**Project kick-off: caged hand-controlled mini drone**

We are a toy company that sells through three large retail chains. They want an indoor flying toy for beginners next season: a small caged drone, steered with bare hands. It hovers by itself and moves away from a hand held near it. There is no remote control.

The chains reopen the price every year. We plan 200,000 a year, at no more than EUR 11 each, packed, ex works. Processes and suppliers are open.

What it has to do:

- Fit the 140 × 140 × 60 mm tray of our retail pack.
- Weigh 28 g ready to fly.
- Hover for 6 minutes on a charge, and still be able to lift 1.3 times its own weight at the end.
- Notice a hand 150 mm from its edge at the front, back, left and right, and 150 mm above it. Notice the floor from 250 mm.
- Keep its blades clear of a flat hand, wall or ceiling that touches it from any side.
- Survive being caught: 15 N pressed on its highest points, on the middle of its top or inward on its edge.
- Charge at 5 V from the micro-USB B lead that we already pack with other toys. Children push hard, so allow 20 N on the plug.
- Let a parent change a broken blade with a small screwdriver.
- Meet EN 71-1 and EN IEC 62115. The battery must be out of reach without a tool, and the drone must stop by itself when a blade is blocked or when it tips over.

It is used in dry rooms. Please show early where the mass and the money go; those are the two figures that our buyers will press.

**Design reasoning**

**1. What flight and rough hands ask for**

The bought parts that this layout needs weigh 14.4 g. Plastics, circuit board and screws add about 18 g, so I size the lift for 32 g, not for the 28 g asked. Four rotors then carry 8 g each, or 9.1 g if the cage costs an eighth of the lift. The load cases are 15 N on the top or the rim, and 20 N upward on the charging socket.

**2. Four fixed rotors**

A coaxial pair could be about 120 mm across in the tray and would hover on less power. To fly sideways, though, it needs tilting blades or a tail rotor, and such linkages suit neither a catching hand nor the price. Four fixed rotors steer by speed alone, with diagonal pairs turning the same way.

The axes stand 49 mm apart in a square, with 36 mm propellers. The tips pass about 2 mm inside the rim's screw bosses and their struts, and 3.3 mm outside the central turret, so there is little room for larger ones.

**3. Propellers straight on the motor shafts**

Gearing would add a wheel, a shaft and two bearings at each corner. A 6 × 15 mm brushed coreless motor does without:

- Torque: 60 / (2π × 14,000 rpm/V) = 0.68 mN·m per ampere. Hover takes 0.38 to 0.39 mN·m against 0.40 rated, which is a thin margin and, on an estimated torque, not a proven one: the motors' heat over a full hover has to be measured. The peak is 0.65 mN·m at the 1 A limit.
- Bearings: the motor's own two sintered bushes carry the rotor.
- Lift: an estimated 15 g a rotor at 34,000 rpm.

Each motor is pressed between four crush ribs, 5.91 mm across for the 6 mm can, down to a shoulder. The pod shell's cap stands 0.35 mm above it and keeps it in. Below the socket, an open basket lets the leads out and ends in the foot.

**4. A lattice above and below the blades**

Four ducts, 10 mm high with 0.7 mm walls, would weigh π × 39 × 10 × 0.7 mm³ × 0.0009 g/mm³ × 4 = 3.1 g and leave the blades open above and below. I use a lattice dish below and a lattice dome above.

Eight dome ribs, 1.8 mm square, run from the crown to the hoop; the bars between them are only 1 × 0.8 mm. Over each rotor a raised guard leaves 13 mm above the hub. Both halves are polypropylene: it is tough, and about a seventh lighter than ABS.

**5. An upright pod between the rotors**

Lying flat, the 27 × 17 mm cell has a diagonal of 31.9 mm, and the cup is 29.3 mm across. A cup wide enough would just reach under the blade tips, and the circuit board, 33.3 mm long, still couldn't lie in it. So the cell stands upright, with the circuit board behind it.

The board stands on the cup's floor between crush ribs. Two forks in the shell take its top edge, so a push on the plug goes through the board into the shell's deck and on to four arm screws. The drum wall is thicker over the arm openings, where that push bends it.

**6. Seeing a hand without a remote**

A receiver for each direction would also work, but the price favours one shared receiver on top. Four rim emitters and one upward emitter flash in turn, and the receiver looks for the echo. A belly emitter and a second receiver watch the floor through the vents.

The coloured crest shades the top receiver from the front and sides. Those three emitters therefore get 90 mA pulses; the rear one gets 14 mA. The upward emitter sits beside the receiver, so its tube has a 2 mm stop and a slanted mouth that hides the lit wall. Two posts rise 1.2 mm above the receiver's lens and take the hand's load.

**7. Current, leads and stopping**

Four motors at 1 A and the electronics draw 4.2 A. The 200 mAh, 25C cell gives 5 A. Its plug doubles both poles, so each 2.5 A contact carries 2.1 A. The slide switch is rated at 50 mA and only drives the gate of a power transistor.

Motor leads run inside the arms, the rim emitters' leads in four channels under small retainers. The processor reads each motor's current and cuts all four when a blade is blocked; a tilt limit must do the same when the drone tips over. The board's inertial sensor is there for it, but the limit still has to be set.

**8. Making the pieces**

- Lower frame: injection-moulded PP. Lattice, cup, arms, motor sockets and sensor housings are one piece, which saves joints. Four slides form the rim emitters' bores; the deep walls of cup and arms have draft.
- Dome and pod shell: injection-moulded PP. In the dome, core and cavity meet in every opening.
- Crest: injection-moulded ABS, with pegs heat-staked under the crown.
- Sensor holder: injection-moulded ABS, because its emitter and receiver are glued and PP bonds poorly.
- Propellers: injection-moulded PP, one mould for each hand, with a twisted parting.
- Control board: four-layer FR4, etched and reflowed.
- Foam pads: die-cut, self-adhesive.
- Bought: motors, cell, six emitters with sleeves, two receivers, lamp, switch, charging socket, thirteen plug pairs and ten identical 1.4 × 5 mm screws.

**9. Assembly and service**

1. Press the motors into the frame, then the sleeved rim and belly emitters.
2. Press in the finished board and plug the frame's leads.
3. Set in the padded cell, check its polarity and plug it.
4. Glue the top emitter and receiver into their holder. Snap the lamp into the shell and screw the holder on.
5. Plug the shell's three leads, lower it and drive four arm screws.
6. Push on the propellers.
7. Stake the crest to the dome, set the dome on and drive four screws from below.

To change a blade, undo the four rim screws, lift off the dome and pull the propeller. To reach the cell, pull all four propellers and undo the arm screws.

**10. Check against the brief**

- Tray: met, 123.6 × 123.6 × 50.4 mm in 140 × 140 × 60 mm.
- Mass of 28 g: missed, at about 32 g. The 0.7 mm walls of the lower frame and the shell are the place to look for savings. Motors (7.2 g) and cell (5.5 g) have nothing to spare, so the 4 g would be over a fifth of the 18 g of plastics, board and screws. Can your buyers live with 32 g, plus the bars that must still keep fingers out?
- Six minutes: to be tested. 0.74 Wh / 6.8 W = 6.5 minutes, which all but empties the cell.
- Lift of 1.3 times the weight: to be tested. 4 × 15 g × 7/8 / 32 g = 1.6; I estimate 1.45 with the cell down to 3.2 V.
- Sensing: to be tested. I estimate at least 175 mm for a hand at the sides, and 300 mm for a hand above and for the floor.
- Flat hand, wall or ceiling: met. The tips stay 7 mm inside the hoop's outer face, the guards clear the hubs by 13 mm, and the blades turn about 6 mm above the lower lattice.
- 15 N on the rim: not shown. If one wire channel took it all, its weakest section would see 15 / (2 × 0.7 × 1.9) = 5.6 MPa in compression; bending governs, because the push lies 6.4 mm above that section: 15 × 6.4 / 0.84 mm³ = 114 MPa, far beyond PP's yield of about 30 MPa. Hoop, lattice and dome must take most of the load; their share has to be worked out, and the channels deepened if it is too small.
- 15 N on the posts: to be tested. One post alone sees 15 / 1.54 mm² = 9.7 MPa at its tip. The posts stand 1.3 mm behind the shell's buttresses, so the holder's 1 mm plate bends too, at about 25 MPa.
- 15 N on the crest: to be tested. The crown can sink about half a millimetre before it meets the lamp's tube.
- 20 N on the plug: to be tested. It averages 5 N an arm screw, but the socket sits off centre.
- Charging lead: met; the 5 V micro-USB B socket opens flush with the belly.
- Blade change: met, with four screws.
- Battery out of reach: met; it is behind screws.
- Hovering by itself, moving away from a hand and self-stopping: to be tested, as they rest on firmware.
- EN 71-1 and EN IEC 62115: missed, as fingers aren't kept off the blades; the rest is to be tested. A fingertip can enter the larger guard cells and reach a turning blade; closing them costs mass and lift. Bars must nevertheless divide those cells, the gaps beside the guards and the lattice below until the accessibility probe of EN 71-1 can't reach a turning blade; their spacing, and what they take from the hover time and from the motors' thin torque margin, have to be worked out.
- EUR 11: not costed. Direct drive, the shared receiver and the one-piece frame serve it. The plug pairs work against it, but they let a tested board go in without soldering. Parts, moulding, assembly and packing must be priced at 200,000 a year, to show you where the money goes before moulds are ordered.

One more weak spot: the board has no protection against a reversed cell, hence the polarity check.

The extra guard bars aren't in the model that follows, and it still weighs about 32 g. Please don't release it until fingers are kept off the blades, the open points above are settled and the price is known. We also need your answer on the mass by then.

design.py (build123d, millimetres) builds the pieces and their assembly, and ends with product, the parts list, where each made piece names the folder of its shop programs. Its other words: bodies: what moves as one, the first standing still; joins: how the copies of a body hold; joints: a tree, each at 0 in the pose drawn; holds_by: the pair that keeps a setting, or hand, or load; stops: copies that meet at the end of a range; cables: drawn only; order: each copy with the way it comes from, and how far; show: about six seconds of the product at work; yearly: how many are made in a year; spec: the ratings, loads, sizes and flows of such a product; drives: what moves each axis; balances: it walks, flies, swims or balances. Part 1 of 2:

FILE: design.py
"""Caged, hand-steered toy quadcopter. z up, feet on z = 0, front sensor toward -y."""

import math
from functools import cache

from build123d import *


DRAFT = 0.7
LEAN = math.tan(math.radians(DRAFT))
PP_WALL = 0.7
ABS_WALL = 1

# Rotors
ROTOR_PITCH = 49
ROTOR_R = ROTOR_PITCH / math.sqrt(2)
MOTOR_D, MOTOR_L, MOTOR_TOP = 6, 15, 22.9  # 615 coreless motor
MOTOR_SEAT = MOTOR_TOP - MOTOR_L
SHAFT_D, SHAFT_OUT = 0.8, 5
HUB_D, HUB_H, HUB_GAP = 3, 6, 0.7
HUB_Z = MOTOR_TOP + HUB_GAP
HUB_FLATS = SHAFT_D - 0.08  # a square hole: the shaft crushes its four flats, and the hub is hardly stretched
BLADE_Z = 4.2
BLADE = [(0.9, 2, 24), (3.5, 3.9, 28), (7.5, 6.1, 24), (12, 6.9, 18), (15.2, 6.5, 14), (17, 5.3, 13), (18, 3, 12)]  # radius, chord, pitch angle
AEROFOIL = [(0, 0.25), (0.2, 0.72), (0.45, 0.9), (0.7, 0.9), (0.9, 0.72), (1, 0.35)]  # share of the chord from the trailing edge, thickness; as thin as the mould fills
BLADE_LEAD, BLADE_CAMBER = 0.45, 0.05  # shares of the chord

# Screws for plastics, 1.4 mm
SCREW_L, PILOT_D, PILOT_DEPTH, CLEAR_D, HEAD_ROOM_D, BOSS_D = 5, 1.1, 4.85, 1.6, 3.1, 3

# Lower frame: its top is a shallow dish from the pod to the hoop
POD_R, BELLY_Z, SEAM_Z = 15.5, 4.4, 14.6
RINGS = (21, 30, 39.6, 49.3)
DISH = [(POD_R, SEAM_Z), (40.6, 18.5), (50.2, 20.8), (60, 22)]  # radius, height
BAR_W, BAR_H = 1, 0.8
HOOP_R, HOOP_T, HOOP_Z, HOOP_TOP = 59.4, 0.8, 20.6, 23
SPOKES = [(RINGS[1], RINGS[2], 22.5), (RINGS[2], RINGS[3], 22.5), (RINGS[3], HOOP_R - HOOP_T / 2, 15), (RINGS[3], HOOP_R - HOOP_T / 2, 30)]  # from, to, degrees off a sensor
TAB_ANGLE, TAB_W, TAB_BLEND = 31.5, 7.4, 0.8
CHANNEL_W, CHANNEL_H = 2.8, 1.9
GROOVE_W = CHANNEL_W - 2 * PP_WALL
ARM_W, ARM_END_W, ARM_H, ARM_TOP, ARM_ROOF, ARM_BLEND = 7, 5, 2.3, 21.4, 0.9, 0.8
ARM_Z = SEAM_Z - ARM_H
ARM_SCREW_R, ARM_BOSS_TOP = 23.5, 19.4
STAY_W, STAY_Z, STAY_TOP = 3.8, 14.6, 20
SOCKET_R = 3.95
ARM_TAPER = (ARM_W - ARM_END_W) / (ROTOR_R - SOCKET_R - POD_R)
SOCKET_BORE, SOCKET_GRIP, GRIP_L = MOTOR_D + 0.15, MOTOR_D - 0.09, 4
FOOT_D, FOOT_H, STRAP_W, WINDOW_TOP, SHOULDER_W = 2.2, 4.2, 2, 9.2, 0.6
RIM_SCREW_R, RIM_BOSS_D, RIM_BOSS_Z, RIM_BOSS_TOP = 57.2, 4.8, 19.9, 23.6
RIM_HEAD_Z, RIM_SEAT_Z = 21.55, 22.4

# Rim sensor housings
EYE_Z, EYE_BORE, EYE_RING_D = 23.8, 3.1, 4.6
HOUSING_W, HOUSING_FACE, HOUSING_Z, HOUSING_TOP = 6.7, 61.3, 18.9, 28
HOUSING_LIP, HOUSING_BACK, CHEEK_T, CHEEK_ROUND = 0.5, 47.5, 0.8, 0.6
WIRE_POST_R, WIRE_POST_L, WIRE_POST_TOP = 47.2, 1.8, 22.6
EMITTER_R = 56.8  # where the emitter's flange seats
LED_D, LED_FLANGE_D, LED_FLANGE_H, LED_H, LED_PITCH, LED_LEAD = 3, 3.8, 1, 4.2, 2.54, 2.4  # T-1 package
LED_SEAT_D = LED_D - 0.09  # push fit in polypropylene
SLEEVE_L, SLEEVE_T = 6.6, 0.2
KEEPER_R, KEEPER_W = EMITTER_R - LED_FLANGE_H - SLEEVE_T - 0.3, 1.2

# Dome: ribs, bars and guards lie on spheres (height of the top, radius); plan points are (across, along) a sensor's axis
RIM_R, RIM_W, RIM_T, RIM_Z, RIM_TOP = 59.8, 2.3, 0.8, 26.8, 29
RIB_SPHERE, RIB_W, RIB_H = (46.9, 121), 1.8, 1.8
WEB_SPHERE, WEB_W, WEB_H = (46.1, 115), 1, 0.8
GUARD_SPHERE, GUARD_W, GUARD_H = (46.5, 180), 1.3, 0.8
RIB = [(6.7, 12.8), (10.2, 35.8), (30.9, 49.6)]
BLOCK_R, BLOCK_W, BLOCK_Z, BLOCK_TOP, BLOCK_ROUND = 56.8, 2.8, 25.2, 30.4, 2.5
ARCS = (21.7, 29.5, 38.1, 48.3)
OUTER_BAR_ANGLE = 12
GUARD = [(10.8, 18.4), (12.9, 26), (19.3, 27.7), (21.6, 37.2), (29.9, 40.1)]
STRUTS = [(0, (7.5, 17.4)), (1, (9.1, 28.4)), (3, (17, 40.3)), (4, (29.7, 48.8))]  # guard corner, foot on the rib
STRUT_W, BOSS_HEAD_H = 1.1, 1

# Crest
CREST_SPHERE, CREST_Y, CREST_T = (48.7, 130), 5, ABS_WALL
CREST_NOSE, CREST_BROW, CREST_CHEEK, CREST_HORN = (0, -5), (5.3, -2.4), (7.7, -9), (3.2, -16.3)
CREST_JAW, CREST_CORNER, CREST_WAIST, CREST_WING = (10.2, -13), (14.9, -6.5), (11.7, 0.3), (16.7, 6.6)
CREST_EAR, CREST_NOTCH, CREST_NAPE, CREST_BEAD = (5.2, 14.3), (9, 7.3), (1.4, 2.1), (0, 2.5)
CROWN_MARGIN, CROWN_UNDER = 0.55, (45.2, 115)
PEGS, PEG_D = [(-9, -4.4), (9, -4.4), (-10.2, 5.6), (10.2, 5.6)], 1.4
STAKE_D, STAKE_H = 2.3, 0.45

# Pod shell
SHOULDER_Z, STEP_Z, STEP_W, STEP_RAMP = 26, 27.2, 10, 40
TURRET_R, DECK_R, DECK_Z = 13.3, 12.2, 42.4
FACET_W, NOTCH_TOP = 6.3, 17.1
CAP_R, CAP_TOP, CAP_HOLE_D = 4.05, MOTOR_TOP + 0.35 + PP_WALL, 4.2
LAMP_Y, LAMP_TUBE_D, LAMP_TUBE_TOP, LAMP_Z = -7.5, 6.3, 44.6, 41.4
SCOOP_Z, SCOOP_R = 36.6, (5.4, 6.3)
LAMP_SEAT_TOP = LAMP_Z + 1.8
BARB_R, BARB_Z = LED_FLANGE_D / 2 - 0.35, LAMP_Z - LED_FLANGE_H - 0.15
TONGUE_R, TONGUE_W, TONGUE_T, TONGUE_Z = 2.05, 1.3, 0.8, BARB_Z - 1.5
TONGUE_GAP, WINDOW_DRAFT = 0.55, 3

# Sensor holder
HOLDER_TOP = DECK_Z + ABS_WALL
RECEIVER_Y, RECEIVER_W, RECEIVER_L, RECEIVER_H, RECEIVER_LENS_D, RECEIVER_TOP = 13.1, 5, 5.6, 2.6, 4.6, 49.2
RECEIVER_PITCH, RECEIVER_LEAD = 1.5, 3.5
POST_X, POST_Y, POST_D, POST_TOP = 3.6, 15.8, 1.9, 50.4
HOLDER_FRONT, POCKET_WALL, PLUG_SLOT_W, PLUG_SLOT_Y = 2.2, 1.1, 4.9, (9.5, 11.1)
UP_EYE_Y, UP_EYE_Z, UP_EYE_TUBE_D, UP_EYE_TOP = 6.8, 40, 5.2, 47
UP_EYE_STOP_D, UP_EYE_SLANT = 2, 28
HOLDER_SCREWS = [(-5.2, 7.4), (5.2, 7.4)]
BUTTRESS_T, BUTTRESS_Y = 1.35, 14.7  # at its foot, on the drum's wall

# Inside the pod
FLOOR_Z, CUP_R = BELLY_Z + PP_WALL, 14.65
PAD_L, PAD_W, PAD_R, PAD_FREE, PAD_FITTED = 16.5, 7, 1.2, 1.5, 1
CELL_W, CELL_T, CELL_H, CELL_Y, CELL_Z = 17, 7.5, 27, -5, FLOOR_Z + PAD_FITTED  # 751725 pouch with 2 for its protection circuit
CELL_TOP = CELL_Z + CELL_H
CELL_PLAY, BAY_TOP, BAY_WALL, BAY_CORNER, BAY_LEAD_IN = 0.2, 16.5, 0.6, 1.2, 0.3
BAY_GAP_W, BAY_SILL = 11, CELL_Z + 0.5
SEAT_Z, SEAT_X, SEAT_Y, SEAT_W, SEAT_L, SEAT_CORNER = CELL_TOP + PAD_FITTED, 5.75, -3.85, 3.7, 5.9, 0.8
GUIDE_T, GUIDE_FLARE, GUIDE_Z, FRONT_GUIDE_X, REAR_GUIDE_Z = 1.25, 2, 23, 3.4, 28.6  # ribs round the cell's top
BOARD_T, BOARD_BACK, BOARD_Z, BOARD_TOP = 0.8, 5.2, FLOOR_Z, 38.4
BOARD_FRONT, BOARD_Y = BOARD_BACK - BOARD_T, BOARD_BACK - BOARD_T / 2
BOARD_HALF, BOARD_NECK_HALF, BOARD_SHOULDER = 13, 9.8, 24.4
SLOT_W, SLOT_GRIP, SLOT_X, SLOT_TOP, SLOT_LAND = BOARD_T + 0.3, BOARD_T - 0.09, 11.9, SEAM_Z - 0.2, 7
FORK_X, FORK_T, FORK_MOUTH, FORK_LAND, FORK_Z = 8.5, 1, 3, 1.2, 35
CLIP_X, CLIP_Z = -3.2, 39.3
SOCKET_PITCH, SOCKET_H, PLUG_H = 1.2, 1.4, 1.6  # Molex Pico-EZmate
SOCKET_TOP, SOCKET_FOOT = 2, -2.5
ROW_Z, ROW_PITCH, FRONT_HEAD_Z, BACK_HEAD_Z = 21.5, 5.25, 35.5, 33.6
USB_Z, SWITCH_Z, SWITCH_TRAVEL, KNOB_L = BOARD_Z + 2.75, BOARD_Z + 2.25, 1.5, 2.5  # the knob stands 1.15 out of the belly
WIRE_D, CELL_WIRE_D, PAIR_STEP = 0.5, 0.7, 0.6
VENT_X, VENT_W, VENT_L = (7.4, 9.3, 11.2), 1, 8
GATE_Y, GATE_DIMPLE_D, GATE_DIMPLE_H = 1.2, 2, 0.6  # where the sprue is taken off
USB_X, SWITCH_X = 7, -6.6
DOWN_EYE, DOWN_EYE_Z, DOWN_EYE_TUBE_D = (VENT_X[1], 1.9), FLOOR_Z + LED_H + 0.2, 4.5  # it shines through the right-hand vents
DOWN_ECHO_X, DOWN_ECHO_Z, BAFFLE_X, BAFFLE_TOP = -8.35, 8.7, -4.1, 12  # and this receiver looks through the left-hand ones

# The board's sockets, each with its lead leaving downward: ways, x, z, side (1 faces the cell, -1 the back)
SOCKETS = {
    "left eye": (2, -2 * ROW_PITCH, ROW_Z, 1), "front left": (2, -ROW_PITCH, ROW_Z, 1), "front eye": (2, 0, ROW_Z, 1),
    "front right": (2, ROW_PITCH, ROW_Z, 1), "right eye": (2, 2 * ROW_PITCH, ROW_Z, 1), "belly eye": (2, 4.3, FRONT_HEAD_Z, 1),
    "rear left": (2, -ROW_PITCH, ROW_Z, -1), "rear eye": (2, 0, ROW_Z, -1), "rear right": (2, ROW_PITCH, ROW_Z, -1),
    "lamp": (2, -5.85, BACK_HEAD_Z, -1), "top eye": (2, -0.6, 29, -1), "receiver": (3, ROW_PITCH, BACK_HEAD_Z, -1), "cell": (5, -3.6, FRONT_HEAD_Z, 1),
}
# Rotors: bearing from the pod's axis, hand (1 anticlockwise from above), the blades' angle at rest
ROTORS = {"front left": (225, -1, -79), "front right": (315, 1, -116), "rear right": (45, -1, -38), "rear left": (135, 1, -115)}
EYES = {"front eye": 270, "right eye": 0, "rear eye": 90, "left eye": 180}


def dish(r):
    """Height of the lower frame's top at radius r."""
    return SEAM_Z + sum((z1 - z0) * (min(max(r, r0), r1) - r0) / (r1 - r0) for (r0, z0), (r1, z1) in zip(DISH, DISH[1:]))


def height(sphere, r):
    top, radius = sphere
    return top - radius + math.sqrt(radius**2 - r**2)


def polar(r, degrees):
    return r * math.cos(math.radians(degrees)), r * math.sin(math.radians(degrees))


def copies(shape, places):
    return [place * shape for place in places]


def turned(profile):
    """A profile of (r, z) revolved about z."""
    with BuildPart() as body:
        with BuildSketch(Plane.XZ):
            Polygon(*profile, align=None)
        revolve(axis=Axis.Z)
    return body.part


def post(d, z0, z1, at=(0, 0)):
    """A round post or core pin, d across at z0, drafted toward z1."""
    return Pos(*at) * turned([(0, z0), (d / 2, z0), (d / 2 - abs(z1 - z0) * LEAN, z1), (0, z1)])


def pilot(mouth, way, at=(0, 0)):
    """A screw's pilot hole with its lead-in, from this height upward (1) or downward (-1)."""
    r, floor = PILOT_D / 2, mouth + way * PILOT_DEPTH
    return Pos(*at) * turned([(0, mouth), (r + 0.2, mouth), (r + 0.02, mouth + way * 0.2), (r - 0.02, floor), (0, floor)])


def block(x0, x1, y0, y1, z0, z1):
    """A box with these sides at z0, drafted toward z1."""
    long, wide, high = abs(x1 - x0), abs(y1 - y0), abs(z1 - z0)
    less = high * LEAN
    with BuildPart() as body:
        with Locations(((x0 + x1) / 2, (y0 + y1) / 2, (z0 + z1) / 2)):
            Wedge(long, high, wide, less, less, long - less, wide - less, rotation=(math.copysign(90, z1 - z0), 0, 0))
    return body.part


def rounded_block(long, wide, corner, z0, z1):
    """A box about z with round corners, of these sizes at z0 and drafted toward z1."""
    with BuildPart() as body:
        with BuildSketch(Plane.XY.offset(z0)):
            RectangleRounded(long, wide, corner)
        extrude(amount=z1 - z0, taper=DRAFT)
    return body.part


def beam(width, x0, x1, z0, z1, rise=0, taper=0):
    """A beam along x, this wide at z0 and drafted toward z1, that climbs by rise and narrows by taper from the pod's wall outward."""
    with BuildPart() as body:
        for x, lift in ((x0, 0), (x1, rise)):
            near = (width - taper * (x - POD_R)) / 2
            far = near - abs(z1 - z0) * LEAN
            with BuildSketch(Plane.YZ.offset(x)):
                Polygon((-near, z0 + lift), (near, z0 + lift), (far, z1 + lift), (-far, z1 + lift), align=None)
        loft(ruled=True)
    return body.part


def plate(profile, width, rounds=()):
    """A side view of (x, z), this wide across y. rounds: (corner's number, radius)."""
    with BuildPart() as body:
        with BuildSketch(Plane.XZ) as side:
            Polygon(*profile, align=None)
            for k, radius in rounds:
                fillet(side.vertices().sort_by_distance(profile[k])[0], radius)
        extrude(amount=width / 2, both=True)
    return body.part


def under_dish(drop=0, reach=70):
    return turned([(0, -20), (reach, -20), (reach, dish(reach) - drop), *((r, z - drop) for r, z in reversed(DISH)), (0, SEAM_Z - drop)])


def ball(sphere, less=0, y=0):
    top, radius = sphere
    with BuildPart() as body:
        with Locations((0, y, top - radius)):
            Sphere(radius - less, rotation=(0, 90, 0))
    return body.part


def raised(plan, over, under):
    """A plan view cut out of the layer between two balls."""
    with BuildPart() as body:
        extrude(plan, amount=POST_TOP, dir=(0, 0, 1))
        add(over, mode=Mode.INTERSECT)
        add(under, mode=Mode.SUBTRACT)
    return body.part


def sensor_housing():
    """On +x: an open box with two cheeks, a face with the eye, and a cross wall that seats the emitter."""
    half, nose, back = HOUSING_W / 2, HOUSING_FACE + HOUSING_LIP, HOUSING_FACE - PP_WALL - 0.2
    base, sill, crown = HOUSING_Z - HOUSING_LIP, dish(RINGS[3]) + 0.3, HOUSING_TOP + 0.8
    side = [(HOUSING_BACK, base), (nose + 0.05, base), (nose + 0.05, crown), (RIM_R + 0.5, crown), (RIM_R + 0.2, RIM_Z), (EMITTER_R - 0.6, RIM_Z),
            (RINGS[3] + 1, sill), (HOUSING_BACK, sill)]
    with BuildPart() as housing:
        for way in (-1, 1):
            add(block(HOUSING_BACK - 1, nose, way * half, way * (half - CHEEK_T), base, HOUSING_TOP + 1))
        add(block(back, HOUSING_FACE, -half + 0.5, half - 0.5, HOUSING_Z, HOUSING_TOP))
        add(block(EMITTER_R - 0.06, EMITTER_R + 0.94, -half + 0.5, half - 0.5, HOUSING_Z, RIM_Z))
        add(block(HOUSING_BACK - 1, HOUSING_FACE - 0.3, -half + 0.5, half - 0.5, HOUSING_Z, HOUSING_Z + PP_WALL))
        add(plate(side, HOUSING_W + 2, [(2, CHEEK_ROUND + 0.2), (3, CHEEK_ROUND)]), mode=Mode.INTERSECT)
        with BuildSketch(Plane.YZ.offset(HOUSING_FACE - 0.3)), Locations((0, EYE_Z)):
            Circle(EYE_RING_D / 2 - 0.1)
        extrude(amount=0.65)
        for start, d in ((RIM_R, EYE_BORE), (EMITTER_R - 1, LED_SEAT_D)):
            with BuildSketch(Plane.YZ.offset(start)), Locations((0, EYE_Z)):
                Circle(d / 2)
            extrude(amount=4, mode=Mode.SUBTRACT)
    return housing.part


def channel_floor(r):
    return dish(r) - CHANNEL_H + PP_WALL


def wire_channel(width, lift):
    """On +x, from the pod to the sensor housing: the channel's body, or with a lift its groove."""
    ends = (POD_R - 0.4 - 2 * lift, DISH[2][0] - lift)
    under = [(r, dish(r) - CHANNEL_H + lift) for r in (ends[0], POD_R + 0.5, DISH[1][0], ends[1])]
    return plate([*under, (ends[1], HOOP_TOP), (ends[0], HOOP_TOP)], width)


def wire_retainer():
    """Two posts on the channel's walls and a hook over the groove."""
    r, top = RINGS[0], dish(RINGS[0])
    with BuildPart() as clip:
        for way in (-1, 1):
            with Locations((r, way * (CHANNEL_W - PP_WALL) / 2, top + 0.2)):
                Box(2, PP_WALL, 1.8)
        with Locations((r, GROOVE_W / 2 - 0.3, top + 0.75)):
            Box(2, 0.9, 0.7)
    return clip.part


def wire_posts():
    """Two posts on the channel's walls that keep a pair in where it leaves its sensor housing."""
    with BuildPart() as posts:
        for way in (-1, 1):
            add(block(WIRE_POST_R - WIRE_POST_L / 2, WIRE_POST_R + WIRE_POST_L / 2, way * GROOVE_W / 2, way * (CHANNEL_W / 2 + 0.05), dish(WIRE_POST_R) - 0.6, WIRE_POST_TOP))
    return posts.part


def socket_form(inset):
    """The motor pod's outside about its own axis, or with an inset the room in its basket."""
    r = SOCKET_R - inset
    top, knee = (HOOP_TOP, r - (dish(ROTOR_R) - WINDOW_TOP) * LEAN)
    with BuildPart() as pod:
        with BuildSketch(Plane.XZ):
            with BuildLine():
                if inset:
                    Polyline((knee - SHOULDER_W, MOTOR_SEAT), (0, MOTOR_SEAT), (0, FOOT_H + 1), (0.6, FOOT_H + 1))
                    ThreePointArc((0.6, FOOT_H + 1), (2.1, 6.3), (knee - SHOULDER_W, MOTOR_SEAT))
                else:
                    Polyline((knee, WINDOW_TOP), (knee + (top - WINDOW_TOP) * LEAN, top), (0, top), (0, 0), (FOOT_D / 2 - 0.5, 0))
                    ThreePointArc((FOOT_D / 2 - 0.5, 0), (FOOT_D / 2 - 0.2, 0.13), (FOOT_D / 2 - 0.07, 0.45))
                    Line((FOOT_D / 2 - 0.07, 0.45), (FOOT_D / 2, FOOT_H))
                    ThreePointArc((FOOT_D / 2, FOOT_H), (3.2, 6.2), (knee, WINDOW_TOP))
            make_face()
        revolve(axis=Axis.Z)
    return pod.part


def motor_bore():
    """The socket's room: a drafted bore that clears the can, four crush ribs that are straight where they grip it, a shoulder, and the basket."""
    grip, land, top = SOCKET_GRIP / 2, MOTOR_SEAT + GRIP_L, dish(ROTOR_R) - 0.8
    with BuildPart() as ribs:
        with PolarLocations(grip, 4, 45):
            add(block(-1, 1, -0.7, 0.7, MOTOR_SEAT - 1, top + 1))
        add(turned([(grip, MOTOR_SEAT), (SOCKET_R, MOTOR_SEAT), (SOCKET_R, top), (grip + 0.35, top), (grip + (top - 1 - land) * LEAN, top - 1), (grip, land)]), mode=Mode.INTERSECT)
    with BuildPart() as bore:
        add(post(SOCKET_BORE + 2 * (HOOP_TOP + 1 - MOTOR_SEAT) * LEAN, HOOP_TOP + 1, MOTOR_SEAT))
        add(ribs.part, mode=Mode.SUBTRACT)
        add(socket_form(PP_WALL))
    return bore.part


def stay(width, lift, past=0):
    """From the motor pod out to the rim boss: the stay's body, or with a lift its hollow."""
    r0, r1 = (ROTOR_R + SOCKET_R - past, RIM_SCREW_R - RIM_BOSS_D / 2 - 0.1 + past) if lift else (ROTOR_R + 2.6, RIM_SCREW_R - 0.9)
    slope = (HOOP_Z - 0.2 - STAY_Z) / (RIM_SCREW_R - ROTOR_R - SOCKET_R)
    floor = STAY_Z + lift + slope * (r0 - ROTOR_R - SOCKET_R)
    edge = ROTOR_R + CAP_R + 0.2
    side = [(r0, FOOT_H), (r1, FOOT_H), (r1, HOOP_TOP - 0.2), (edge, STAY_TOP), (edge, dish(edge) - 0.3), (r0, dish(r0) - 0.3)]
    body = beam(width + 10 * LEAN, r0, r1, floor + 8, floor, slope * (r1 - r0))
    return body if lift else body & plate(side, 2 * width)


def trough(width, r0, r1, lift):
    """From the cup to the motor pod: the lower half of an arm, or with a lift its hollow."""
    slope = (dish(ROTOR_R) - SEAM_Z) / (ROTOR_R - POD_R)
    floor = ARM_Z + lift + slope * (r0 - POD_R)
    return beam(width + 10 * LEAN, r0, r1, floor + 8, floor, slope * (r1 - r0), ARM_TAPER)


def motor_arm():
    """On +x: the arm's trough, and the motor pod with its basket and foot."""
    with BuildPart() as pod:
        add(socket_form(0))
        for x, y in ((1, 1), (1, -1), (-1, 1), (-1, -1)):
            add(Rot(0, 0, 45) * block(x * STRAP_W / 2, x * 5, y * STRAP_W / 2, y * 5, FOOT_H, WINDOW_TOP), mode=Mode.SUBTRACT)
    with BuildPart() as arm:
        add(Pos(ROTOR_R, 0) * pod.part)
        add(trough(ARM_W, POD_R - 1.6, ROTOR_R - 0.8, 0))
    return arm.part


def arm_hollows():
    """On +x: the trough's room as far as the motor pod, the lead slot, the motor's bore and the stay's hollow."""
    with BuildPart() as room:
        add(trough(ARM_W - 2 * PP_WALL, POD_R - 3, ROTOR_R - 1, PP_WALL))
        add(post(2 * SOCKET_R + 0.1, ARM_Z, HOOP_TOP + 2, (ROTOR_R, 0)), mode=Mode.SUBTRACT)
        add(block(ROTOR_R - 5.8, ROTOR_R - 2, -0.8, 0.8, HOOP_TOP + 0.5, WINDOW_TOP - 0.5))
        add(Pos(ROTOR_R, 0) * motor_bore())
        add(stay(STAY_W - 2 * PP_WALL, PP_WALL))
    return room.part


def cup_room():
    return turned([(0, FLOOR_Z), (CUP_R, FLOOR_Z), (POD_R - PP_WALL + 0.1, HOOP_TOP + 1), (0, HOOP_TOP + 1)])


def hoop_tab(angle, width, top):
    """A drafted piece of the hoop that stands up from it, blended in at both ends."""
    lean, half, foot = (top + 1 - HOOP_TOP) * LEAN, width / 2, width / 2 + 2 * TAB_BLEND
    face = [(-foot, HOOP_TOP - 1), (foot, HOOP_TOP - 1), (foot, HOOP_TOP), (half, HOOP_TOP), (half - lean, top), (lean - half, top), (-half, HOOP_TOP), (-foot, HOOP_TOP)]
    with BuildPart() as tab:
        add(turned([(HOOP_R - HOOP_T, HOOP_TOP - 0.5), (HOOP_R, HOOP_TOP - 0.5), (HOOP_R, HOOP_TOP), (HOOP_R - lean, top + 1), (HOOP_R - HOOP_T + lean, top + 1), (HOOP_R - HOOP_T, HOOP_TOP)]))
        add(Rot(0, 0, angle) * Pos(HOOP_R, 0) * Rot(0, 0, 90) * plate(face, 10, [(3, TAB_BLEND), (6, TAB_BLEND)]), mode=Mode.INTERSECT)
    return tab.part


def lattice():
    """Four rings and staggered spokes on the dish."""
    with BuildPart() as net:
        with BuildSketch(Plane.XY.offset(ARM_Z)):
            for r in reversed(RINGS):
                Circle(r + BAR_W / 2)
                Circle(r - BAR_W / 2, mode=Mode.SUBTRACT)
            for r0, r1, angle in SPOKES:
                with Locations(*PolarLocations((r0 + r1) / 2, 4, angle), *PolarLocations((r0 + r1) / 2, 4, -angle)):
                    Rectangle(r1 - r0, BAR_W)
        extrude(amount=HOOP_TOP - ARM_Z)
        add(under_dish(BAR_H), mode=Mode.SUBTRACT)
    return net.part


def lower_hoop():
    """The hoop with the tabs that carry the dome and the bosses for its screws."""
    tabs = [hoop_tab(TAB_ANGLE, TAB_W, RIM_Z), hoop_tab(-TAB_ANGLE, TAB_W, RIM_Z), hoop_tab(0, HOUSING_W + 3.4, RIM_Z - 1.4)]
    with BuildPart() as hoop:
        add(turned([(HOOP_R - HOOP_T, HOOP_Z), (HOOP_R, HOOP_Z), (HOOP_R, HOOP_TOP), (HOOP_R - HOOP_T, HOOP_TOP)]))
        with PolarLocations(0, 4):
            add(tabs)
        with PolarLocations(RIM_SCREW_R, 4, 45):
            add(post(RIM_BOSS_D, RIM_BOSS_Z, RIM_BOSS_TOP))
    return hoop.part


def belly_openings():
    """Two groups of three vents, and windows for the charging socket and the switch's knob."""
    with BuildPart() as openings:
        with BuildSketch(Plane.XY.offset(BELLY_Z)):
            with Locations(*[(way * x, 0) for x in VENT_X for way in (-1, 1)]):
                SlotOverall(VENT_L, VENT_W, rotation=90)
            with Locations((USB_X, BOARD_BACK + 1.25)):
                RectangleRounded(8, 3, 0.3)
            with Locations((SWITCH_X, BOARD_BACK + 0.7)):
                RectangleRounded(SWITCH_TRAVEL + 2.2, 1.7, 0.3)
        extrude(amount=PP_WALL)
    return openings.part


def cell_bay():
    """A well round the cell's foot, with a lead-in: it walls the pouch off from the board, and is open between its front corners."""
    slack = 2 * (CELL_PLAY + (BAY_TOP - FLOOR_Z) * LEAN)
    wall = BAY_WALL + (BAY_TOP - FLOOR_Z) * LEAN
    with BuildPart() as bay:
        add(rounded_block(CELL_W + slack + 2 * wall, CELL_T + slack + 2 * wall, BAY_CORNER + wall, FLOOR_Z, BAY_TOP))
        add(rounded_block(CELL_W + slack, CELL_T + slack, BAY_CORNER, BAY_TOP, FLOOR_Z), mode=Mode.SUBTRACT)
        for z, flare in ((BAY_TOP - 3 * BAY_LEAD_IN, -0.05), (BAY_TOP, BAY_LEAD_IN)):
            with BuildSketch(Plane.XY.offset(z)):
                RectangleRounded(CELL_W + slack + 2 * flare, CELL_T + slack + 2 * flare, BAY_CORNER + flare)
        loft(ruled=True, mode=Mode.SUBTRACT)
        gap = [(-BAY_GAP_W / 2, BAY_TOP + 1), (0.3 - BAY_GAP_W / 2, BAY_SILL), (BAY_GAP_W / 2 - 0.3, BAY_SILL), (BAY_GAP_W / 2, BAY_TOP + 1)]
        add(Pos(0, -CELL_T / 2) * plate(gap, 4, [(1, BAY_CORNER), (2, BAY_CORNER)]), mode=Mode.SUBTRACT)
    return Pos(0, CELL_Y) * bay.part


def board_guide():
    """On +x: a slot for the board's edge with a flared mouth, and a crush rib on each jaw and at its end."""
    half, land, mouth = SLOT_W / 2, FLOOR_Z + SLOT_LAND, SLOT_TOP - 1.2
    slot = [(half, FLOOR_Z), (half + 0.08, mouth), (half + 0.4, SLOT_TOP)]
    end = [(SLOT_X - 1, FLOOR_Z), (BOARD_HALF + 0.15, FLOOR_Z), (BOARD_HALF + 0.25, mouth), (BOARD_HALF + 0.7, SLOT_TOP), (SLOT_X - 1, SLOT_TOP)]
    bite = (BOARD_T - SLOT_GRIP) / 2
    rib = [(-bite, FLOOR_Z), (0.5, FLOOR_Z), (0.5, mouth), (0.27, mouth), (-bite, land)]
    with BuildPart() as guide:
        add(block(SLOT_X, POD_R, BOARD_Y - 1.5, BOARD_Y + 1.5, FLOOR_Z, SLOT_TOP) & post(2 * CUP_R + 0.8, FLOOR_Z, SLOT_TOP))
        add(Pos(0, BOARD_Y) * (Pos(BOARD_HALF, 0) * Rot(0, 0, 90) * plate([*slot, *((-y, z) for y, z in reversed(slot))], 4) & plate(end, 4)), mode=Mode.SUBTRACT)
        for at, turn in (((SLOT_X + 0.5, BOARD_BACK), 90), ((SLOT_X + 0.5, BOARD_FRONT), -90), ((BOARD_HALF, BOARD_Y), 0)):
            add(Pos(*at) * Rot(0, 0, turn) * plate(rib, 0.4))
    return guide.part


def cup_fittings():
    """The cell's bay, the board's guides, a baffle before the belly receiver, a pad over the gate, and a tube that shuts the belly emitter in."""
    seat, neck = LED_SEAT_D / 2, DOWN_EYE_Z - (LED_H - LED_D / 2) - 0.5
    with BuildPart() as fittings:
        add([cell_bay(), board_guide(), mirror(board_guide(), about=Plane.YZ, mode=Mode.PRIVATE)])
        add(block(BAFFLE_X - 0.45, BAFFLE_X + 0.45, CELL_Y + CELL_T / 2 + 0.7, BOARD_FRONT - 0.1, FLOOR_Z, BAFFLE_TOP))
        add(Pos(0, GATE_Y) * turned([(0, FLOOR_Z), (GATE_DIMPLE_D, FLOOR_Z), (0.6, FLOOR_Z + GATE_DIMPLE_H + 0.2), (0, FLOOR_Z + GATE_DIMPLE_H + 0.2)]))
        with Locations(DOWN_EYE):
            add([post(DOWN_EYE_TUBE_D, FLOOR_Z, DOWN_EYE_Z), block(-2.1, 0.4, -2.4, -0.7, FLOOR_Z, DOWN_EYE_Z)])
            add(turned([(0, FLOOR_Z), (seat - 0.1, FLOOR_Z), (seat, neck), (seat, DOWN_EYE_Z - 0.3), (seat + 0.2, DOWN_EYE_Z), (0, DOWN_EYE_Z)]), mode=Mode.SUBTRACT)
    return fittings.part


@cache
def make_lower_frame():
    on_axes, on_diagonals = PolarLocations(0, 4).locations, PolarLocations(0, 4, 45).locations
    channel, arm, housing = wire_channel(CHANNEL_W, 0), motor_arm(), sensor_housing()
    housing_room = block(HOUSING_BACK + 0.5, HOUSING_FACE, 0.6 - HOUSING_W / 2, HOUSING_W / 2 - 0.6, HOUSING_Z + 0.4, RIM_Z)
    groove = wire_channel(GROOVE_W, PP_WALL) + block(RINGS[0] - 1.2, RINGS[0] + 1.2, -GROOVE_W / 2, GROOVE_W / 2, dish(RINGS[0]), ARM_Z)
    floor = dish(ARM_SCREW_R) - ARM_H + PP_WALL
    arm_boss = post(BOSS_D, floor - 0.35, ARM_BOSS_TOP, (ARM_SCREW_R, 0)) - pilot(ARM_BOSS_TOP, -1, (ARM_SCREW_R, 0))
    rim_hole = Pos(RIM_SCREW_R, 0) * turned([(0, RIM_BOSS_Z), (HEAD_ROOM_D / 2, RIM_BOSS_Z), (HEAD_ROOM_D / 2, RIM_HEAD_Z), (CLEAR_D / 2, RIM_HEAD_Z), (CLEAR_D / 2, RIM_SEAT_Z),
                                             (BOSS_D / 2 + 0.1, RIM_SEAT_Z), (BOSS_D / 2 + 0.15, RIM_BOSS_TOP), (0, RIM_BOSS_TOP)])
    with BuildPart() as frame:
        # Lattice, battery cup, wire channels and motor arms, all cut to the dish
        add([lattice(), post(2 * POD_R + 2 * (HOOP_TOP - SEAM_Z) * LEAN, HOOP_TOP, BELLY_Z), *copies(channel, on_axes), *copies(arm, on_diagonals)])
        add(under_dish(), mode=Mode.INTERSECT)
        add([lower_hoop(), *copies(stay(STAY_W, 0), on_diagonals)])
        add([cup_room(), belly_openings(), *copies(arm_hollows(), on_diagonals), *copies(rim_hole, on_diagonals), *copies(housing_room, on_axes)], mode=Mode.SUBTRACT)
        # Sensor housings and screw bosses, then the wire grooves, each with a retainer over a window
        add([*copies(housing, on_axes), *copies(arm_boss, on_diagonals), cup_fittings()])
        add(copies(groove, on_axes), mode=Mode.SUBTRACT)
        add([*copies(wire_retainer(), on_axes), *copies(wire_posts(), on_axes)])
        with Locations((0, GATE_Y, BELLY_Z)):
            Cone(GATE_DIMPLE_D / 2, 0, GATE_DIMPLE_H, align=(Align.CENTER, Align.CENTER, Align.MIN), mode=Mode.SUBTRACT)
    return frame.part


def crest_outline(margin=0):
    with BuildSketch() as outline:
        with BuildLine():
            Line(CREST_NOSE, CREST_BROW)
            ThreePointArc(CREST_BROW, CREST_CHEEK, CREST_HORN)
            ThreePointArc(CREST_HORN, CREST_JAW, CREST_CORNER)
            ThreePointArc(CREST_CORNER, CREST_WAIST, CREST_WING)
            Polyline(CREST_WING, CREST_EAR, CREST_NOTCH, CREST_NAPE)
            mirror(about=Plane.YZ)
            ThreePointArc(CREST_NAPE, CREST_BEAD, (-CREST_NAPE[0], CREST_NAPE[1]))
        make_face()
        if margin:
            offset(amount=margin)
        else:
            fillet(outline.vertices(), 0.2)
    return outline.sketch


def crown_pockets():
    """The crown is cored out under the crest, round the pegs' bosses and a middle bridge"""
    with BuildSketch() as pockets:
        Polygon((1.6, -3.6), (5.4, -1.7), (8.1, -5.2), (8.6, -9.4), (8, -13), (11.2, -11), (13.8, -6.7), (11.2, -2.6), (11.2, 3.2), (14.8, 6.8), (9.2, 10.8), (10.1, 7.2), (1.6, 1.5), align=None)
        with Locations(*PEGS):
            Circle(PEG_D / 2 + 0.05 + PP_WALL, mode=Mode.SUBTRACT)
        mirror(about=Plane.YZ)
    return pockets.sketch


def crest_top(x, y):
    return height(CREST_SPHERE, math.hypot(x, y - CREST_Y))


def swapped(points):
    """The same points across the diagonal, in reverse order."""
    return [(v, u) for u, v in reversed(points)]


def rib_plan():
    """The two ribs that flank the rotor at +x +y."""
    with BuildSketch() as plan:
        for rib in (RIB, swapped(RIB)):
            for a, b in zip(rib, rib[1:]):
                run = Vector(b) - Vector(a)
                with Locations((Vector(a) + Vector(b)) / 2):
                    Rectangle(run.length, RIB_W, rotation=math.degrees(math.atan2(run.Y, run.X)))
            with Locations(rib[1]):
                Circle(RIB_W / 2)
    return plan.sketch


def bay_plan():
    """Between two ribs, on +y: four arcs, a middle bar and two outer bars."""
    with BuildSketch() as plan:
        for r in reversed(ARCS):
            Circle(r + WEB_W / 2)
            Circle(r - WEB_W / 2, mode=Mode.SUBTRACT)
        Polygon(*RIB, (RIB[-1][0], RIM_R), (-RIB[-1][0], RIM_R), *[(-u, v) for u, v in reversed(RIB)], align=None, mode=Mode.INTERSECT)
        with Locations((0, (ARCS[2] + ARCS[3]) / 2)):
            Rectangle(WEB_W, ARCS[3] - ARCS[2])
        end = RIM_R - RIM_W + 0.2
        for way in (-1, 1):
            with PolarLocations((ARCS[3] + end) / 2, 1, 90 + way * OUTER_BAR_ANGLE):
                Rectangle(end - ARCS[3], WEB_W)
    return plan.sketch


def guard_plan():
    """Over the rotor at +x +y: a six-sided cell and two four-sided ones."""
    def cell(corners, grow):
        with BuildSketch() as shape:
            Polygon(*swapped(corners), *corners, align=None)
            offset(amount=grow, kind=Kind.INTERSECTION)
        return shape.sketch

    with BuildSketch() as plan:
        add(cell(GUARD, GUARD_W / 2))
        for corners in (GUARD[:3], GUARD[2:4], GUARD[3:]):
            add(cell(corners, -GUARD_W / 2), mode=Mode.SUBTRACT)
    return plan.sketch


def strut(head, foot, foot_z):
    """A straight bar from the guard down to a rib or a boss."""
    run = Vector(foot) - Vector(head)
    top, lap, deep = height(GUARD_SPHERE, math.hypot(*head)) - 0.25, 0.2, 0.8
    side = [(-lap, top), (lap, top), (run.length + lap, foot_z), (run.length + lap, foot_z - deep), (run.length - lap, foot_z - deep), (-lap, top - deep)]
    return Pos(*head) * Rot(0, 0, math.degrees(math.atan2(run.Y, run.X))) * plate(side, STRUT_W)


def rib_block():
    """On +x: the block in which a rib ends. It stands on the hoop and reaches down outside the frame's tab."""
    outer = RIM_R + 0.8
    side = [(BLOCK_R + 0.04, BLOCK_Z), (outer + 0.05, BLOCK_Z), (outer + 0.05, BLOCK_TOP), (BLOCK_R - 0.05, height(RIB_SPHERE, BLOCK_R) + 0.25)]
    with BuildPart() as end:
        add(block(BLOCK_R - 1, outer, -BLOCK_W / 2, BLOCK_W / 2, RIM_TOP - RIM_T, BLOCK_TOP + 4))
        add(plate(side, BLOCK_W + 1, [(2, BLOCK_ROUND)]), mode=Mode.INTERSECT)
        add(block(HOOP_R + 0.2, outer, -BLOCK_W / 2, BLOCK_W / 2, RIM_TOP - RIM_T, BLOCK_Z))
    return end.part


def emitter_keeper():
    """On +x: a finger from the hoop that comes down behind an emitter's flange, so that it can't be pushed in."""
    tip, under = EYE_Z + 1, RIM_Z + 0.3
    side = [(RIM_R - 0.4, RIM_TOP - 0.1), (KEEPER_R - 1.5, RIM_TOP - 0.1), (KEEPER_R - 1.5, RIM_TOP - 1.2), (KEEPER_R - 0.9, tip), (KEEPER_R - 0.3, tip),
            (KEEPER_R, tip + 0.4), (KEEPER_R + 0.03, under), (RIM_R - 0.4, under)]
    return plate(side, KEEPER_W)


def dome_quarter():
    """Two ribs with their blocks, and the guard between them on its struts."""
    middle = sum(GUARD[-1]) / 2 + 0.3
    struts = [strut(GUARD[corner][::way], foot[::way], height(RIB_SPHERE, math.hypot(*foot)) - 0.4) for corner, foot in STRUTS for way in (1, -1)]
    with BuildPart() as quarter:
        add(raised(rib_plan(), ball(RIB_SPHERE), ball(RIB_SPHERE, RIB_H)))
        add(raised(guard_plan(), ball(GUARD_SPHERE), ball(GUARD_SPHERE, GUARD_H)))
        add([*struts, strut((middle, middle), polar(RIM_SCREW_R - RIM_BOSS_D / 2 + 0.1, 45), RIM_TOP), Rot(0, 0, TAB_ANGLE) * rib_block(), Rot(0, 0, 90 - TAB_ANGLE) * rib_block()])
    return quarter.part


@cache
def make_dome():
    on_axes = PolarLocations(0, 4).locations
    bar_posts = [place for way in (-1, 1) for place in PolarLocations(BLOCK_R, 4, way * OUTER_BAR_ANGLE).locations]
    with BuildPart() as dome:
        # Upper hoop
        with BuildSketch(Plane.XZ) as hoop:
            with Locations((RIM_R, RIM_TOP)):
                Rectangle(RIM_W, RIM_T, align=Align.MAX)
                Rectangle(RIM_T, RIM_TOP - RIM_Z, align=Align.MAX)
            fillet(hoop.vertices().group_by(Axis.X)[-1].sort_by(Axis.Y)[-1], 0.7)
        revolve(axis=Axis.Z)
        # Ribs, guards, bays and the posts of the outer bars
        add(copies(dome_quarter(), on_axes))
        add([*copies(raised(bay_plan(), ball(WEB_SPHERE), ball(WEB_SPHERE, WEB_H)), on_axes), *copies(block(0, 1.5, -0.62, 0.62, RIM_TOP - RIM_T, height(WEB_SPHERE, BLOCK_R + 0.4)), bar_posts)])
        # Screw bosses
        with PolarLocations(RIM_SCREW_R, 4, 45):
            add(turned([(0, RIM_TOP + 0.1), (RIM_BOSS_D / 2, RIM_TOP + 0.1), (RIM_BOSS_D / 2, RIM_TOP - BOSS_HEAD_H), (BOSS_D / 2 + 0.07, RIM_TOP - BOSS_HEAD_H),
                        (BOSS_D / 2, RIM_SEAT_Z + 0.3), (BOSS_D / 2 - 0.3, RIM_SEAT_Z), (0, RIM_SEAT_Z)]))
            add(pilot(RIM_SEAT_Z, 1), mode=Mode.SUBTRACT)
        with PolarLocations(0, 4):
            add(emitter_keeper())
        # Crown, cored from above under the crest, with four holes for its pegs
        add(raised(crest_outline(CROWN_MARGIN), ball(CREST_SPHERE, CREST_T, CREST_Y), ball(CROWN_UNDER)))
        add(raised(crown_pockets(), ball(CREST_SPHERE, 0, CREST_Y), ball(CROWN_UNDER, -0.8)), mode=Mode.SUBTRACT)
        with Locations(*[(x, y, DECK_Z + 3) for x, y in PEGS]):
            Cylinder(PEG_D / 2 + 0.05, 8, mode=Mode.SUBTRACT)
    return dome.part


@cache
def make_crest(staked=True):
    """Its four pegs pass through the crown and are heat-staked under it; as moulded, each head is still a length of peg."""
    with BuildPart() as crest:
        add(raised(crest_outline(), ball(CREST_SPHERE, 0, CREST_Y), ball(CREST_SPHERE, CREST_T, CREST_Y)))
        for x, y in PEGS:
            under = height(CROWN_UNDER, math.hypot(x, y))
            end = under - STAKE_H * (1 if staked else (STAKE_D / PEG_D) ** 2)
            with Locations((x, y)):
                add(turned([(0, crest_top(x, y) - CREST_T / 2), (PEG_D / 2, crest_top(x, y) - CREST_T / 2), (PEG_D / 2 - 0.02, end), (0, end)]))
            if staked:
                add(post(STAKE_D, under + 0.5, end, (x, y)) & ball(CROWN_UNDER))
    return crest.part


def turret_r(z):
    return TURRET_R + (DECK_R - TURRET_R) * (z - SHOULDER_Z - 0.8) / (DECK_Z - SHOULDER_Z - 0.8)


def pod_form(wall):
    """Drum, shoulder and turret; with a wall, the room in them."""
    with BuildPart() as pod:
        with BuildSketch(Plane.XZ) as side:
            Polygon((0, ARM_Z), (POD_R + 0.03 - wall, ARM_Z), (POD_R - 0.15 - wall, SHOULDER_Z - 0.8 * wall), (TURRET_R - wall, SHOULDER_Z + 0.8 - 0.8 * wall),
                    (DECK_R - wall, DECK_Z - wall), (0, DECK_Z - wall), align=None)
            if not wall:
                fillet([v for v in side.vertices() if v.X > 1 and abs(v.Y - SHOULDER_Z) < 0.01], 0.8)
        revolve(axis=Axis.Z)
    return Rot(0, 0, 45) * pod.part


def shoulder_step(wall):
    """On +x: a step on the shoulder with ramped ends; with a wall, the room in it."""
    inner, r, top, low = TURRET_R - 0.5 - 2 * wall, POD_R - 0.2 - wall, STEP_Z - wall, SHOULDER_Z - 1
    half = STEP_W / 2 - wall * math.tan(math.radians(STEP_RAMP / 2))
    run = 1 / math.tan(math.radians(STEP_RAMP))
    ends = [(-half - (top - low) * run, low), (half + (top - low) * run, low), (half - run, top + 1), (run - half, top + 1)]
    with BuildPart() as step:
        with BuildSketch(Plane.XZ) as side:
            Polygon((inner, low), (r, low), (r - 0.03, top), (inner, top), align=None)
            fillet(side.vertices().sort_by_distance((r, top))[0], 1 - wall)
        revolve(axis=Axis.Z)
        add(Pos(POD_R, 0) * Rot(0, 0, 90) * plate(ends, POD_R), mode=Mode.INTERSECT)
    return step.part


def arm_lintel():
    """On +x: the drum is thicker over an arm's tunnel, where a push on the charging plug bends it."""
    inner, low, top = POD_R - PP_WALL - 0.55, ARM_TOP - ARM_ROOF, SHOULDER_Z - 0.3
    with BuildPart() as lintel:
        add(turned([(inner + 0.1, low), (POD_R - 0.4, low), (POD_R - 0.6, top), (inner, top)]))
        add(block(0, POD_R + 1, -ARM_W / 2 - 0.4, ARM_W / 2 + 0.4, top + 1, low - 1), mode=Mode.INTERSECT)
    return lintel.part


def scoop(wall):
    low, high = SCOOP_R
    slope = (high - low) / (DECK_Z - SCOOP_Z)
    return Pos(0, LAMP_Y) * turned([(0, SCOOP_Z - wall), (low + wall * (1.05 - slope), SCOOP_Z - wall), (high + 1.05 * wall + slope, DECK_Z + 1), (0, DECK_Z + 1)])


def arm_cover(wall):
    """On +x: the arm's cover and the motor's cap; with a wall, the room under them."""
    with BuildPart() as cover:
        add(beam(ARM_W + 0.1 - 2 * wall, POD_R - 3.5, ROTOR_R - 1.5, ARM_Z, ARM_TOP - wall * ARM_ROOF / PP_WALL, taper=ARM_TAPER))
        if wall:
            add(post(MOTOR_D + 0.6, ARM_Z, CAP_TOP - wall, (ROTOR_R, 0)))
        else:
            fillet(cover.edges().group_by(Axis.Z)[-1].sort_by(SortBy.LENGTH)[-2:], 0.6)
            add(Pos(ROTOR_R, 0) * turned([(0, ARM_Z), (CAP_R + 0.05, ARM_Z), (CAP_R - 0.1, CAP_TOP - 0.4), (CAP_R - 0.5, CAP_TOP), (0, CAP_TOP)]))
    return cover.part


def seat_wells(wall):
    """Two wells in the deck, under the crown."""
    well = rounded_block(SEAT_W + 2 * wall, SEAT_L + 2 * wall, SEAT_CORNER + wall, DECK_Z + 0.5, SEAT_Z + PP_WALL - wall)
    return [Pos(way * SEAT_X, SEAT_Y) * well for way in (-1, 1)]


def cell_guide(tip, root, top, reach):
    """A rib on the cell's face at x = 0. It hangs from top, where it begins at root, to tip, and flares there to gather a cell that leans."""
    face = [(root, SEAT_Z), (0, SEAT_Z), (0.1, tip + 1.5 * GUIDE_FLARE), (GUIDE_FLARE, tip), (GUIDE_FLARE + 0.5, tip)]
    side = [(root, top), *face, (reach, tip + 0.8 * (reach - GUIDE_FLARE)), (reach + 0.1, top)]
    return block(-2, reach + 1, -GUIDE_T / 2, GUIDE_T / 2, DECK_Z, tip - 1) & plate(side, 2 * GUIDE_T)

def deck_fittings():
    """On +x, under the deck: a boss for the holder, a fork that gathers and grips the board's top, and three ribs round the cell's."""
    (x, y), top, land = HOLDER_SCREWS[1], DECK_Z - 0.5, BOARD_TOP - FORK_LAND
    front, back, side = CELL_Y - CELL_T / 2 - CELL_PLAY, CELL_Y + CELL_T / 2 + CELL_PLAY, CELL_W / 2 + CELL_PLAY
    jaw = [(SLOT_GRIP / 2, BOARD_TOP), (SLOT_GRIP / 2, land), (FORK_MOUTH / 2, FORK_Z)]
    with BuildPart() as fittings:
        add([post(BOSS_D + 0.1, top, DECK_Z - PILOT_DEPTH - 0.75, (x, y)), block(x - 0.5, x + 0.5, y, POD_R, top, DECK_Z - 4.3)])
        add(block(FORK_X - FORK_T / 2, FORK_X + FORK_T / 2, BOARD_Y - FORK_MOUTH / 2 - 0.6, POD_R, top, FORK_Z))
        add(Pos(FORK_X, BOARD_Y) * Rot(0, 0, 90) * plate([*jaw, *((-u, z) for u, z in reversed(jaw))], 2 * FORK_T), mode=Mode.SUBTRACT)
        add(Pos(side, CELL_Y + 0.5) * cell_guide(GUIDE_Z, -0.8, top, 5.5))
        add(Pos(FRONT_GUIDE_X, front) * Rot(0, 0, -90) * cell_guide(GUIDE_Z, -0.1, SCOOP_Z - 0.3, 5.6))
        add(Pos(SEAT_X, back) * Rot(0, 0, 90) * cell_guide(REAR_GUIDE_Z, 0.4, top, GUIDE_FLARE + 0.55))
        add(block(SEAT_X - 1.1, SEAT_X + 1.1, back + 0.03, back + 0.03 + PP_WALL, SEAT_Z + 0.3, REAR_GUIDE_Z + 1.5 * GUIDE_FLARE + 0.2))
        add(pod_form(PP_WALL / 2) + copies(shoulder_step(PP_WALL / 2), PolarLocations(0, 4).locations), mode=Mode.INTERSECT)
    return fittings.part


def lead_clip():
    """Two prongs over the board's top edge that pinch the lamp's pair, so that it lies taut between the cell's seats."""
    prong = [(WIRE_D + 0.03, DECK_Z - 0.5), (WIRE_D + 0.03, CLIP_Z + 0.5), (WIRE_D + 0.35, CLIP_Z), (WIRE_D + 0.75, CLIP_Z), (WIRE_D + 0.8, DECK_Z - 0.5)]
    return [Pos(CLIP_X, BOARD_Y - 1) * Rot(0, 0, turn) * plate(prong, 0.8) for turn in (0, 180)]


def lamp_window():
    """About the lamp's axis: a window in the back of its tube, from the pod's room up to the rim."""
    with BuildPart() as window:
        with BuildSketch(Plane.XY.offset(LAMP_SEAT_TOP)):
            Rectangle(TONGUE_W + 2 * TONGUE_GAP, LAMP_TUBE_D / 2 + 0.2, align=(Align.CENTER, Align.MIN))
        extrude(amount=SCOOP_Z - 1 - LAMP_SEAT_TOP, taper=-WINDOW_DRAFT)
    return window.part


def lamp_tongue():
    """About the lamp's axis: a tongue that hangs from the rim into that window, and springs back with its barb under the flange."""
    back = TONGUE_R + TONGUE_T
    side = [(BARB_R, BARB_Z), (TONGUE_R - 0.05, BARB_Z), (TONGUE_R, LAMP_SEAT_TOP), (back, LAMP_SEAT_TOP), (back - 0.08, TONGUE_Z), (TONGUE_R + 0.02, TONGUE_Z), (BARB_R, BARB_Z - 0.3)]
    return Rot(0, 0, 90) * (plate(side, 2 * TONGUE_W) & block(0, LAMP_TUBE_D, -TONGUE_W / 2, TONGUE_W / 2, LAMP_SEAT_TOP, TONGUE_Z - 1))


@cache
def make_pod_shell():
    with BuildPart() as room:
        add(pod_form(PP_WALL))
        add([scoop(PP_WALL), *seat_wells(PP_WALL)], mode=Mode.SUBTRACT)
        with PolarLocations(0, 4):
            add(shoulder_step(PP_WALL + 0.1))
        with PolarLocations(0, 4, 45):
            add(arm_cover(PP_WALL))
    with BuildPart() as shell:
        # Drum, and the arms' covers blended into it
        add(pod_form(0))
        with PolarLocations(0, 4, 45):
            add(arm_cover(0))
        roots = [edge for edge in shell.edges() if ARM_Z + 1 < (edge @ 0.5).Z < ARM_TOP + 0.1 and abs(math.hypot((edge @ 0.5).X, (edge @ 0.5).Y) - POD_R) < 0.3]
        fillet(roots, ARM_BLEND)
        # Steps on the shoulder, the front facet, and two buttresses that carry the holder's guard posts
        with PolarLocations(0, 4):
            add(shoulder_step(0))
        with BuildSketch(Plane.XY.offset(SHOULDER_Z)), Locations((0, 1 - turret_r(SHOULDER_Z) - 0.05)):
            Rectangle(FACET_W, 2)
        with BuildSketch(Plane.XY.offset(SCOOP_Z - 1)), Locations((0, 1 - turret_r(SCOOP_Z - 1) - 0.05)):
            Rectangle(FACET_W - 0.3, 2)
        loft(ruled=True)
        for x in (-POST_X, POST_X):
            add(block(x - BUTTRESS_T / 2, x + BUTTRESS_T / 2, DECK_R - 2, BUTTRESS_Y, SHOULDER_Z - 1, DECK_Z))
        add([scoop(0), *seat_wells(0)], mode=Mode.SUBTRACT)
        add(room.part, mode=Mode.SUBTRACT)
        # Lamp tube: the lamp goes in from below, up to its flange, and the tongue snaps in behind it
        with Locations((0, LAMP_Y)):
            add(post(LAMP_TUBE_D + 0.1, SCOOP_Z - 0.4, LAMP_TUBE_TOP))
            add(turned([(0, SCOOP_Z - 2), (2.45, SCOOP_Z - 2), (2.35, LAMP_Z), (LED_SEAT_D / 2 + 0.25, LAMP_Z), (LED_SEAT_D / 2, LAMP_Z + 0.3),
                        (LED_SEAT_D / 2, LAMP_SEAT_TOP), (2.15, LAMP_SEAT_TOP), (2.2, LAMP_TUBE_TOP), (0, LAMP_TUBE_TOP)]), mode=Mode.SUBTRACT)
            add(lamp_window(), mode=Mode.SUBTRACT)
            add(lamp_tongue())
        # Lintels, screw wells in the arms, holes for the propellers' hubs, notches for the sensor wires
        with PolarLocations(0, 4, 45):
            add(arm_lintel())
            with Locations((ARM_SCREW_R, 0)):
                add(post(HEAD_ROOM_D + 2 * PP_WALL + 0.5, ARM_TOP - 0.5, ARM_BOSS_TOP))
                add(post(HEAD_ROOM_D + 0.1, ARM_TOP, ARM_BOSS_TOP + PP_WALL), mode=Mode.SUBTRACT)
                Cylinder(CLEAR_D / 2, 2 * ARM_TOP, mode=Mode.SUBTRACT)
            with Locations((ROTOR_R, 0, CAP_TOP)):
                Cylinder(CAP_HOLE_D / 2, 3, mode=Mode.SUBTRACT)
        with PolarLocations(POD_R, 4):
            add(block(-2, 2, -0.75, 0.75, ARM_Z, NOTCH_TOP), mode=Mode.SUBTRACT)
        add(under_dish(), mode=Mode.SUBTRACT)
        # Fittings under the deck, the holder's pilot holes, and an opening for its tube and the receiver's plug
        add([deck_fittings(), mirror(deck_fittings(), about=Plane.YZ, mode=Mode.PRIVATE), *lead_clip()])
        add([pilot(DECK_Z, -1, at) for at in HOLDER_SCREWS], mode=Mode.SUBTRACT)
        with BuildSketch(Plane.XY.offset(DECK_Z)), Locations((0, UP_EYE_Y)):
            Circle(UP_EYE_TUBE_D / 2 + 0.15)
            Rectangle(PLUG_SLOT_W, PLUG_SLOT_Y[1] - UP_EYE_Y, align=(Align.CENTER, Align.MIN))
        extrude(amount=-PP_WALL, mode=Mode.SUBTRACT)
    return shell.part


def up_eye_tube():
    """The upward emitter's tube. Its mouth slants, and the whole receiver lies under that plane, so that it sees no lit wall."""
    r, stop, tip = UP_EYE_TUBE_D / 2, UP_EYE_STOP_D / 2, UP_EYE_Z + LED_H
    with BuildPart() as tube:
        add(turned([(0, UP_EYE_Z), (r - 0.04, UP_EYE_Z), (r, DECK_Z), (r - 0.04, tip - 0.3), (stop + ABS_WALL + 0.05, tip + 0.7), (stop + ABS_WALL, UP_EYE_TOP), (0, UP_EYE_TOP)]))
        split(bisect_by=Plane((0, stop, UP_EYE_TOP), z_dir=(0, *polar(1, 90 + UP_EYE_SLANT))), keep=Keep.BOTTOM)
    return tube.part


def up_eye_bore():
    """The emitter's seat, and over its lens a narrow stop that keeps the beam off the crown."""
    stop, tip = UP_EYE_STOP_D / 2, UP_EYE_Z + LED_H
    return turned([(0, UP_EYE_Z), (EYE_BORE / 2 + 0.05, UP_EYE_Z), (EYE_BORE / 2, tip - 0.85), (stop + 0.04, tip - 0.25), (stop, UP_EYE_TOP + 1), (0, UP_EYE_TOP + 1)])


@cache
def make_sensor_holder():
    half, back = RECEIVER_W / 2 + POCKET_WALL + 0.1, RECEIVER_Y + RECEIVER_L / 2 + POCKET_WALL + 0.1
    with BuildPart() as holder:
        with BuildSketch(Plane.XY.offset(DECK_Z)) as plan:
            Circle(DECK_R - 0.1)
            Rectangle(2 * POST_X + POST_D + 0.4, POST_Y + POST_D / 2 + 0.45, align=(Align.CENTER, Align.MIN))
            with Locations((0, HOLDER_FRONT)):
                Rectangle(4 * DECK_R, 4 * DECK_R, align=(Align.CENTER, Align.MIN), mode=Mode.INTERSECT)
            fillet(plan.vertices().group_by(Axis.Y)[-1], 1.1)
        extrude(amount=ABS_WALL)
        # Pocket for the receiver, whose walls run on past the slot to the tube, and the two posts that guard it
        add(block(-half, half, UP_EYE_Y + 1.7, back, HOLDER_TOP, HOLDER_TOP + 2))
        for way in (-1, 1):
            add(turned([(0, HOLDER_TOP), (POST_D / 2 + 0.1, HOLDER_TOP), (POST_D / 2 - 0.05, POST_TOP - 0.2), (POST_D / 2 - 0.25, POST_TOP), (0, POST_TOP)]).moved(Pos(way * POST_X, POST_Y)))
        with Locations((0, RECEIVER_Y, HOLDER_TOP)):
            Box(RECEIVER_W + 0.3, RECEIVER_L + 0.3, RECEIVER_H, align=(Align.CENTER, Align.CENTER, Align.MIN), mode=Mode.SUBTRACT)
        # The upward emitter's tube, a slot that passes the receiver's plug and is then filled by its black glue, screw holes
        with Locations((0, UP_EYE_Y)):
            add(up_eye_tube())
            add(up_eye_bore(), mode=Mode.SUBTRACT)
        with Locations((0, PLUG_SLOT_Y[0], DECK_Z)):
            Box(PLUG_SLOT_W, PLUG_SLOT_Y[1] - PLUG_SLOT_Y[0], ABS_WALL + 2, align=(Align.CENTER, Align.MIN, Align.MIN), mode=Mode.SUBTRACT)
        with Locations(*[(x, y, DECK_Z) for x, y in HOLDER_SCREWS]):
            Cylinder(CLEAR_D / 2, 3, mode=Mode.SUBTRACT)
    return holder.part


def camber(chord, pitch, share):
    """A point of a section's camber line, at this share of the chord from the trailing edge, as (y, z) above the hub's foot."""
    y, z = polar((share + BLADE_LEAD - 1) * chord, pitch)
    return y, BLADE_Z + z + 4 * share * (1 - share) * chord * BLADE_CAMBER
